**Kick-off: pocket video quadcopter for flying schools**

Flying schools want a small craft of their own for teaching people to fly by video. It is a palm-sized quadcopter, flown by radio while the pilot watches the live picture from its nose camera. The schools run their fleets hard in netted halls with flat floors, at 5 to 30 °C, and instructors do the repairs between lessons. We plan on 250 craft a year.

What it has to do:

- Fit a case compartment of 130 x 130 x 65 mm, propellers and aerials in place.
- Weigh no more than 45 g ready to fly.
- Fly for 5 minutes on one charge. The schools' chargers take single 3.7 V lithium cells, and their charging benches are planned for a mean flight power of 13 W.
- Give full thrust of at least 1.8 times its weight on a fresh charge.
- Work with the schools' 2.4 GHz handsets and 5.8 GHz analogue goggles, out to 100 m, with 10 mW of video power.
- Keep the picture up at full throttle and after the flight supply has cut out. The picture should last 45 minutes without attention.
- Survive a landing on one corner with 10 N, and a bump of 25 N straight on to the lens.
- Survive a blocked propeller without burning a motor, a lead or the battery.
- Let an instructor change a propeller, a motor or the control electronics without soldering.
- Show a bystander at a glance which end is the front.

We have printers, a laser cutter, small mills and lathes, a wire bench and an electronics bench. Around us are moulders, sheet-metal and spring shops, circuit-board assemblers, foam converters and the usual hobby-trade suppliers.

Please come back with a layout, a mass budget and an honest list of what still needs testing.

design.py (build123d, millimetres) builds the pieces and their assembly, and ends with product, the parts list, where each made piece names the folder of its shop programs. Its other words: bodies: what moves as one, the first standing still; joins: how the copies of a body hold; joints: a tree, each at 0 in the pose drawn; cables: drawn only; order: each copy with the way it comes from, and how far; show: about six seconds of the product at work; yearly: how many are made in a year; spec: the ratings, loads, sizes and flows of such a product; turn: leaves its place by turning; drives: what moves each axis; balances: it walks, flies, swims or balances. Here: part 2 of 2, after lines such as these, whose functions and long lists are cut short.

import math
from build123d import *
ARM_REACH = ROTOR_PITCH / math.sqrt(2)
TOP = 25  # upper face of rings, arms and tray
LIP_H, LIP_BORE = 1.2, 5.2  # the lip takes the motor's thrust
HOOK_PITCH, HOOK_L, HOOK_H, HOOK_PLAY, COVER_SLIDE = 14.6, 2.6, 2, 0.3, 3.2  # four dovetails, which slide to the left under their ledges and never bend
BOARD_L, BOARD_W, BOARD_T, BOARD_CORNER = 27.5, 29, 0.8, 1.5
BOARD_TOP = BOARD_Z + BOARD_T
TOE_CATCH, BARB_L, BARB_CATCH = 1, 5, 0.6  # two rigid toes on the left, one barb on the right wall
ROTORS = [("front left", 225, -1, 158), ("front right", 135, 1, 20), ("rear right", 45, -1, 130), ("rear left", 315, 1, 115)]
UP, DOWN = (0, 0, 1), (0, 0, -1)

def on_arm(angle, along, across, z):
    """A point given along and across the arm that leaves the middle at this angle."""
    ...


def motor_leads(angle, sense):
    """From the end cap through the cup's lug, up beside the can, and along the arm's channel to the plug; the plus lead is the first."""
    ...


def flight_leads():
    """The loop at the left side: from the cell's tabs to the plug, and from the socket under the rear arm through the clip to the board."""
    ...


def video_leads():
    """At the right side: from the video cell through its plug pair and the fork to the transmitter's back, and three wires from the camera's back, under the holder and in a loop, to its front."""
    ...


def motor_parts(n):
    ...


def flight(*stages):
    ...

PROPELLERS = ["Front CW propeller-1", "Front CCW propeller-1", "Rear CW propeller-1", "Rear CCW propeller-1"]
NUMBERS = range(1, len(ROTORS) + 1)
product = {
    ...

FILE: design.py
    # Each rotor turns without end, but one way only
    "joints": [{"name": name, "type": "hinge", "on": "airframe", "moves": f"{name} rotor", "at": list(on_arm(angle, ARM_REACH, 0, TOP - LIP_H)), "axis": UP} for name, angle, _, _ in ROTORS],
    # Direct drive, 0.71 mN m an ampere. Rated at 1.1 A, a quarter of the cell's 15C; peak at the controller's limit of 2.2 A. Hover takes 0.6 mN m at 17,000 rpm.
    # A fresh cell of 0.1 ohm sags to 3.4 V at 4 x 1.9 A and turns the propellers at 25,000 rpm, for 86 g of thrust in all
    "drives": [{"joint": name, "by": [f"Motor can-{n}", f"Motor shaft-{n}"], "rated": 0.0007, "peak": 0.0015, "speed": 180000, "brake": False} for n, (name, *_) in zip(NUMBERS, ROTORS)],
    "balances": True,
    # Flight rail: protected flight cell, 3.7 V, 3.4 A in hover, through the 9 A plug pair and the clip to J1 of the control board and its 8 A fuse F1.
    #   Motors, each on two leads and a plug, as switch, shunt and socket: front left Q1, R15, J2; front right Q2, R16, J3; rear right Q3, R17, J4; rear left Q4, R18, J5.
    #   Unchecked, one blocked motor would draw 4.6 A from a fresh cell and four at rest 14 A. So U1 reads the shunts during its 96 kHz pulses, and shortens these within 1 ms
    #   to hold 2.2 A a motor, 8 A in all (under the cell's 9 A burst and 12 A trip) and 3.1 V at the cell, which it reads through R1 and R2.
    #   A motor that still draws a blocked motor's current after 0.2 s, its winding 15 K warmer, stops all four. So does U1's watchdog when the firmware hangs.
    #   Logic rail: 3.0 V, 40 mA from U4, for controller U1, inertial sensor U2, lamp D5 and radio U3, whose aerial stands in J6.
    #   Stop: pulling the flight plug cuts all drives.
    #   U1's firmware, which holds these limits, steadies the craft and lands it on a low cell, goes in at TP1 to TP4 and is no part of this design
    # Video rail: protected video cell, 3.7 V, 0.2 A, through the 1.25 mm plug pair to the transmitter, and from there with the video line to the camera.
    "cables": [*(lead for _, angle, sense, _ in ROTORS for lead in motor_leads(angle, sense)), *flight_leads(), *video_leads()],
    "order": [
        {"put": ["Main frame-1"]},
        # Each motor comes with its plug crimped on, which goes up through the arm's entry; the leads are laid into the open channel
        *[{"put": motor_parts(n), "from": DOWN, "travel": 15} for n in NUMBERS],
        {"put": [f"Motor cup-{n}" for n in NUMBERS], "from": DOWN, "travel": 15},
        {"put": ["Wedge pad-1"], "path": [[2, 0, 0], [0, 30, 0]]},
        # Camera, transmitter and video socket are wired and tried on the bench. They go up as one, the lens pushed back against the pad until both catches click
        {"group": "video", "steps": [{"put": ["Video transmitter-1"]}, {"put": ["Video aerial-1"], "from": [1, 0, 0], "travel": 8},
                                     {"put": ["Camera pad-1"], "from": [-1, 0, 0], "travel": 5},
                                     {"put": ["Camera board-1", "Camera barrel-1", "Camera lens-1"], "from": [-1, 0, 0], "travel": 5}]},
        {"put": ["@video"], "from": DOWN, "travel": 22},
        {"put": ["Camera pin-1"], "from": [0, -1, 0], "travel": 15},
        # All soldering on the board is done on the bench, the flight socket's leads too
        {"group": "control", "steps": [{"put": ["Control board-1"]}, {"put": [f"Motor socket-{n}" for n in NUMBERS], "from": UP, "travel": 5},
                                       {"put": ["Control aerial-1"], "from": UP, "travel": 5},
                                       {"put": ["Insulating film-1"], "from": DOWN, "travel": 5}, {"put": ["Cell pad-1"], "from": DOWN, "travel": 5}]},
        # The flight socket goes ahead, down through the tray and out by the notch; the board follows left edge first, under the toes, and is pressed down past the barb
        {"put": ["@control"], "turn": {"at": [0, TOE_CATCH - BOARD_W / 2, BOARD_TOP], "axis": [1, 0, 0], "angle": 9}, "path": [[0, 1.2, 0], [0, 0, 14]]},
        {"put": [f"Motor plug-{n}" for n in NUMBERS], "from": UP, "travel": 8},
        # The cover is laid on to the right of its place and slid to the left until it clicks. Lifting its right edge frees it to slide back
        {"put": ["Top cover-1"], "path": [[0, COVER_SLIDE, 0], [0, 0, 36]]},
        {"put": PROPELLERS, "from": UP, "travel": 8},
        {"put": ["Flight cell-1", "Cell tape-1"], "from": [0, -1, 0], "travel": 40},
        {"put": ["Video cell-1"], "from": [0, 1, 0], "travel": 35},
        # Each plug comes on its cell's leads and each socket on the craft's; they are joined last, and hang on these leads
        {"put": ["Flight plug-1", "Flight socket-1"], "from": [0, -1, 0], "travel": 10},
        {"put": ["Video plug-1", "Video socket-1"], "from": [0, 1, 0], "travel": 10},
    ],
    "show": flight((1, [1.25] * 4), (1, [3.4] * 4), (1, [1.7, 1.7, 3.2, 3.2]), (1, [3.2, 1.7, 1.7, 3.2]), (1, [3.2, 1.7, 3.2, 1.7]), (1, [2.4] * 4)),
    # 40 g in flight; 5 minutes on 300 mAh; 0.3 N of thrust from each rotor; a landing on one foot, and a bump on the nose
    "spec": {"grams": 40, "volts": 3.7, "watts": 13, "run_hours": 0.085,
             "loads": [*[{"on": f"Motor can-{n}", "newtons": 0.3, "way": UP} for n in NUMBERS],
                       {"on": "Motor cup-3", "newtons": 10, "way": UP}, {"on": "Camera barrel-1", "newtons": 25, "way": [1, 0, 0]}]},
}
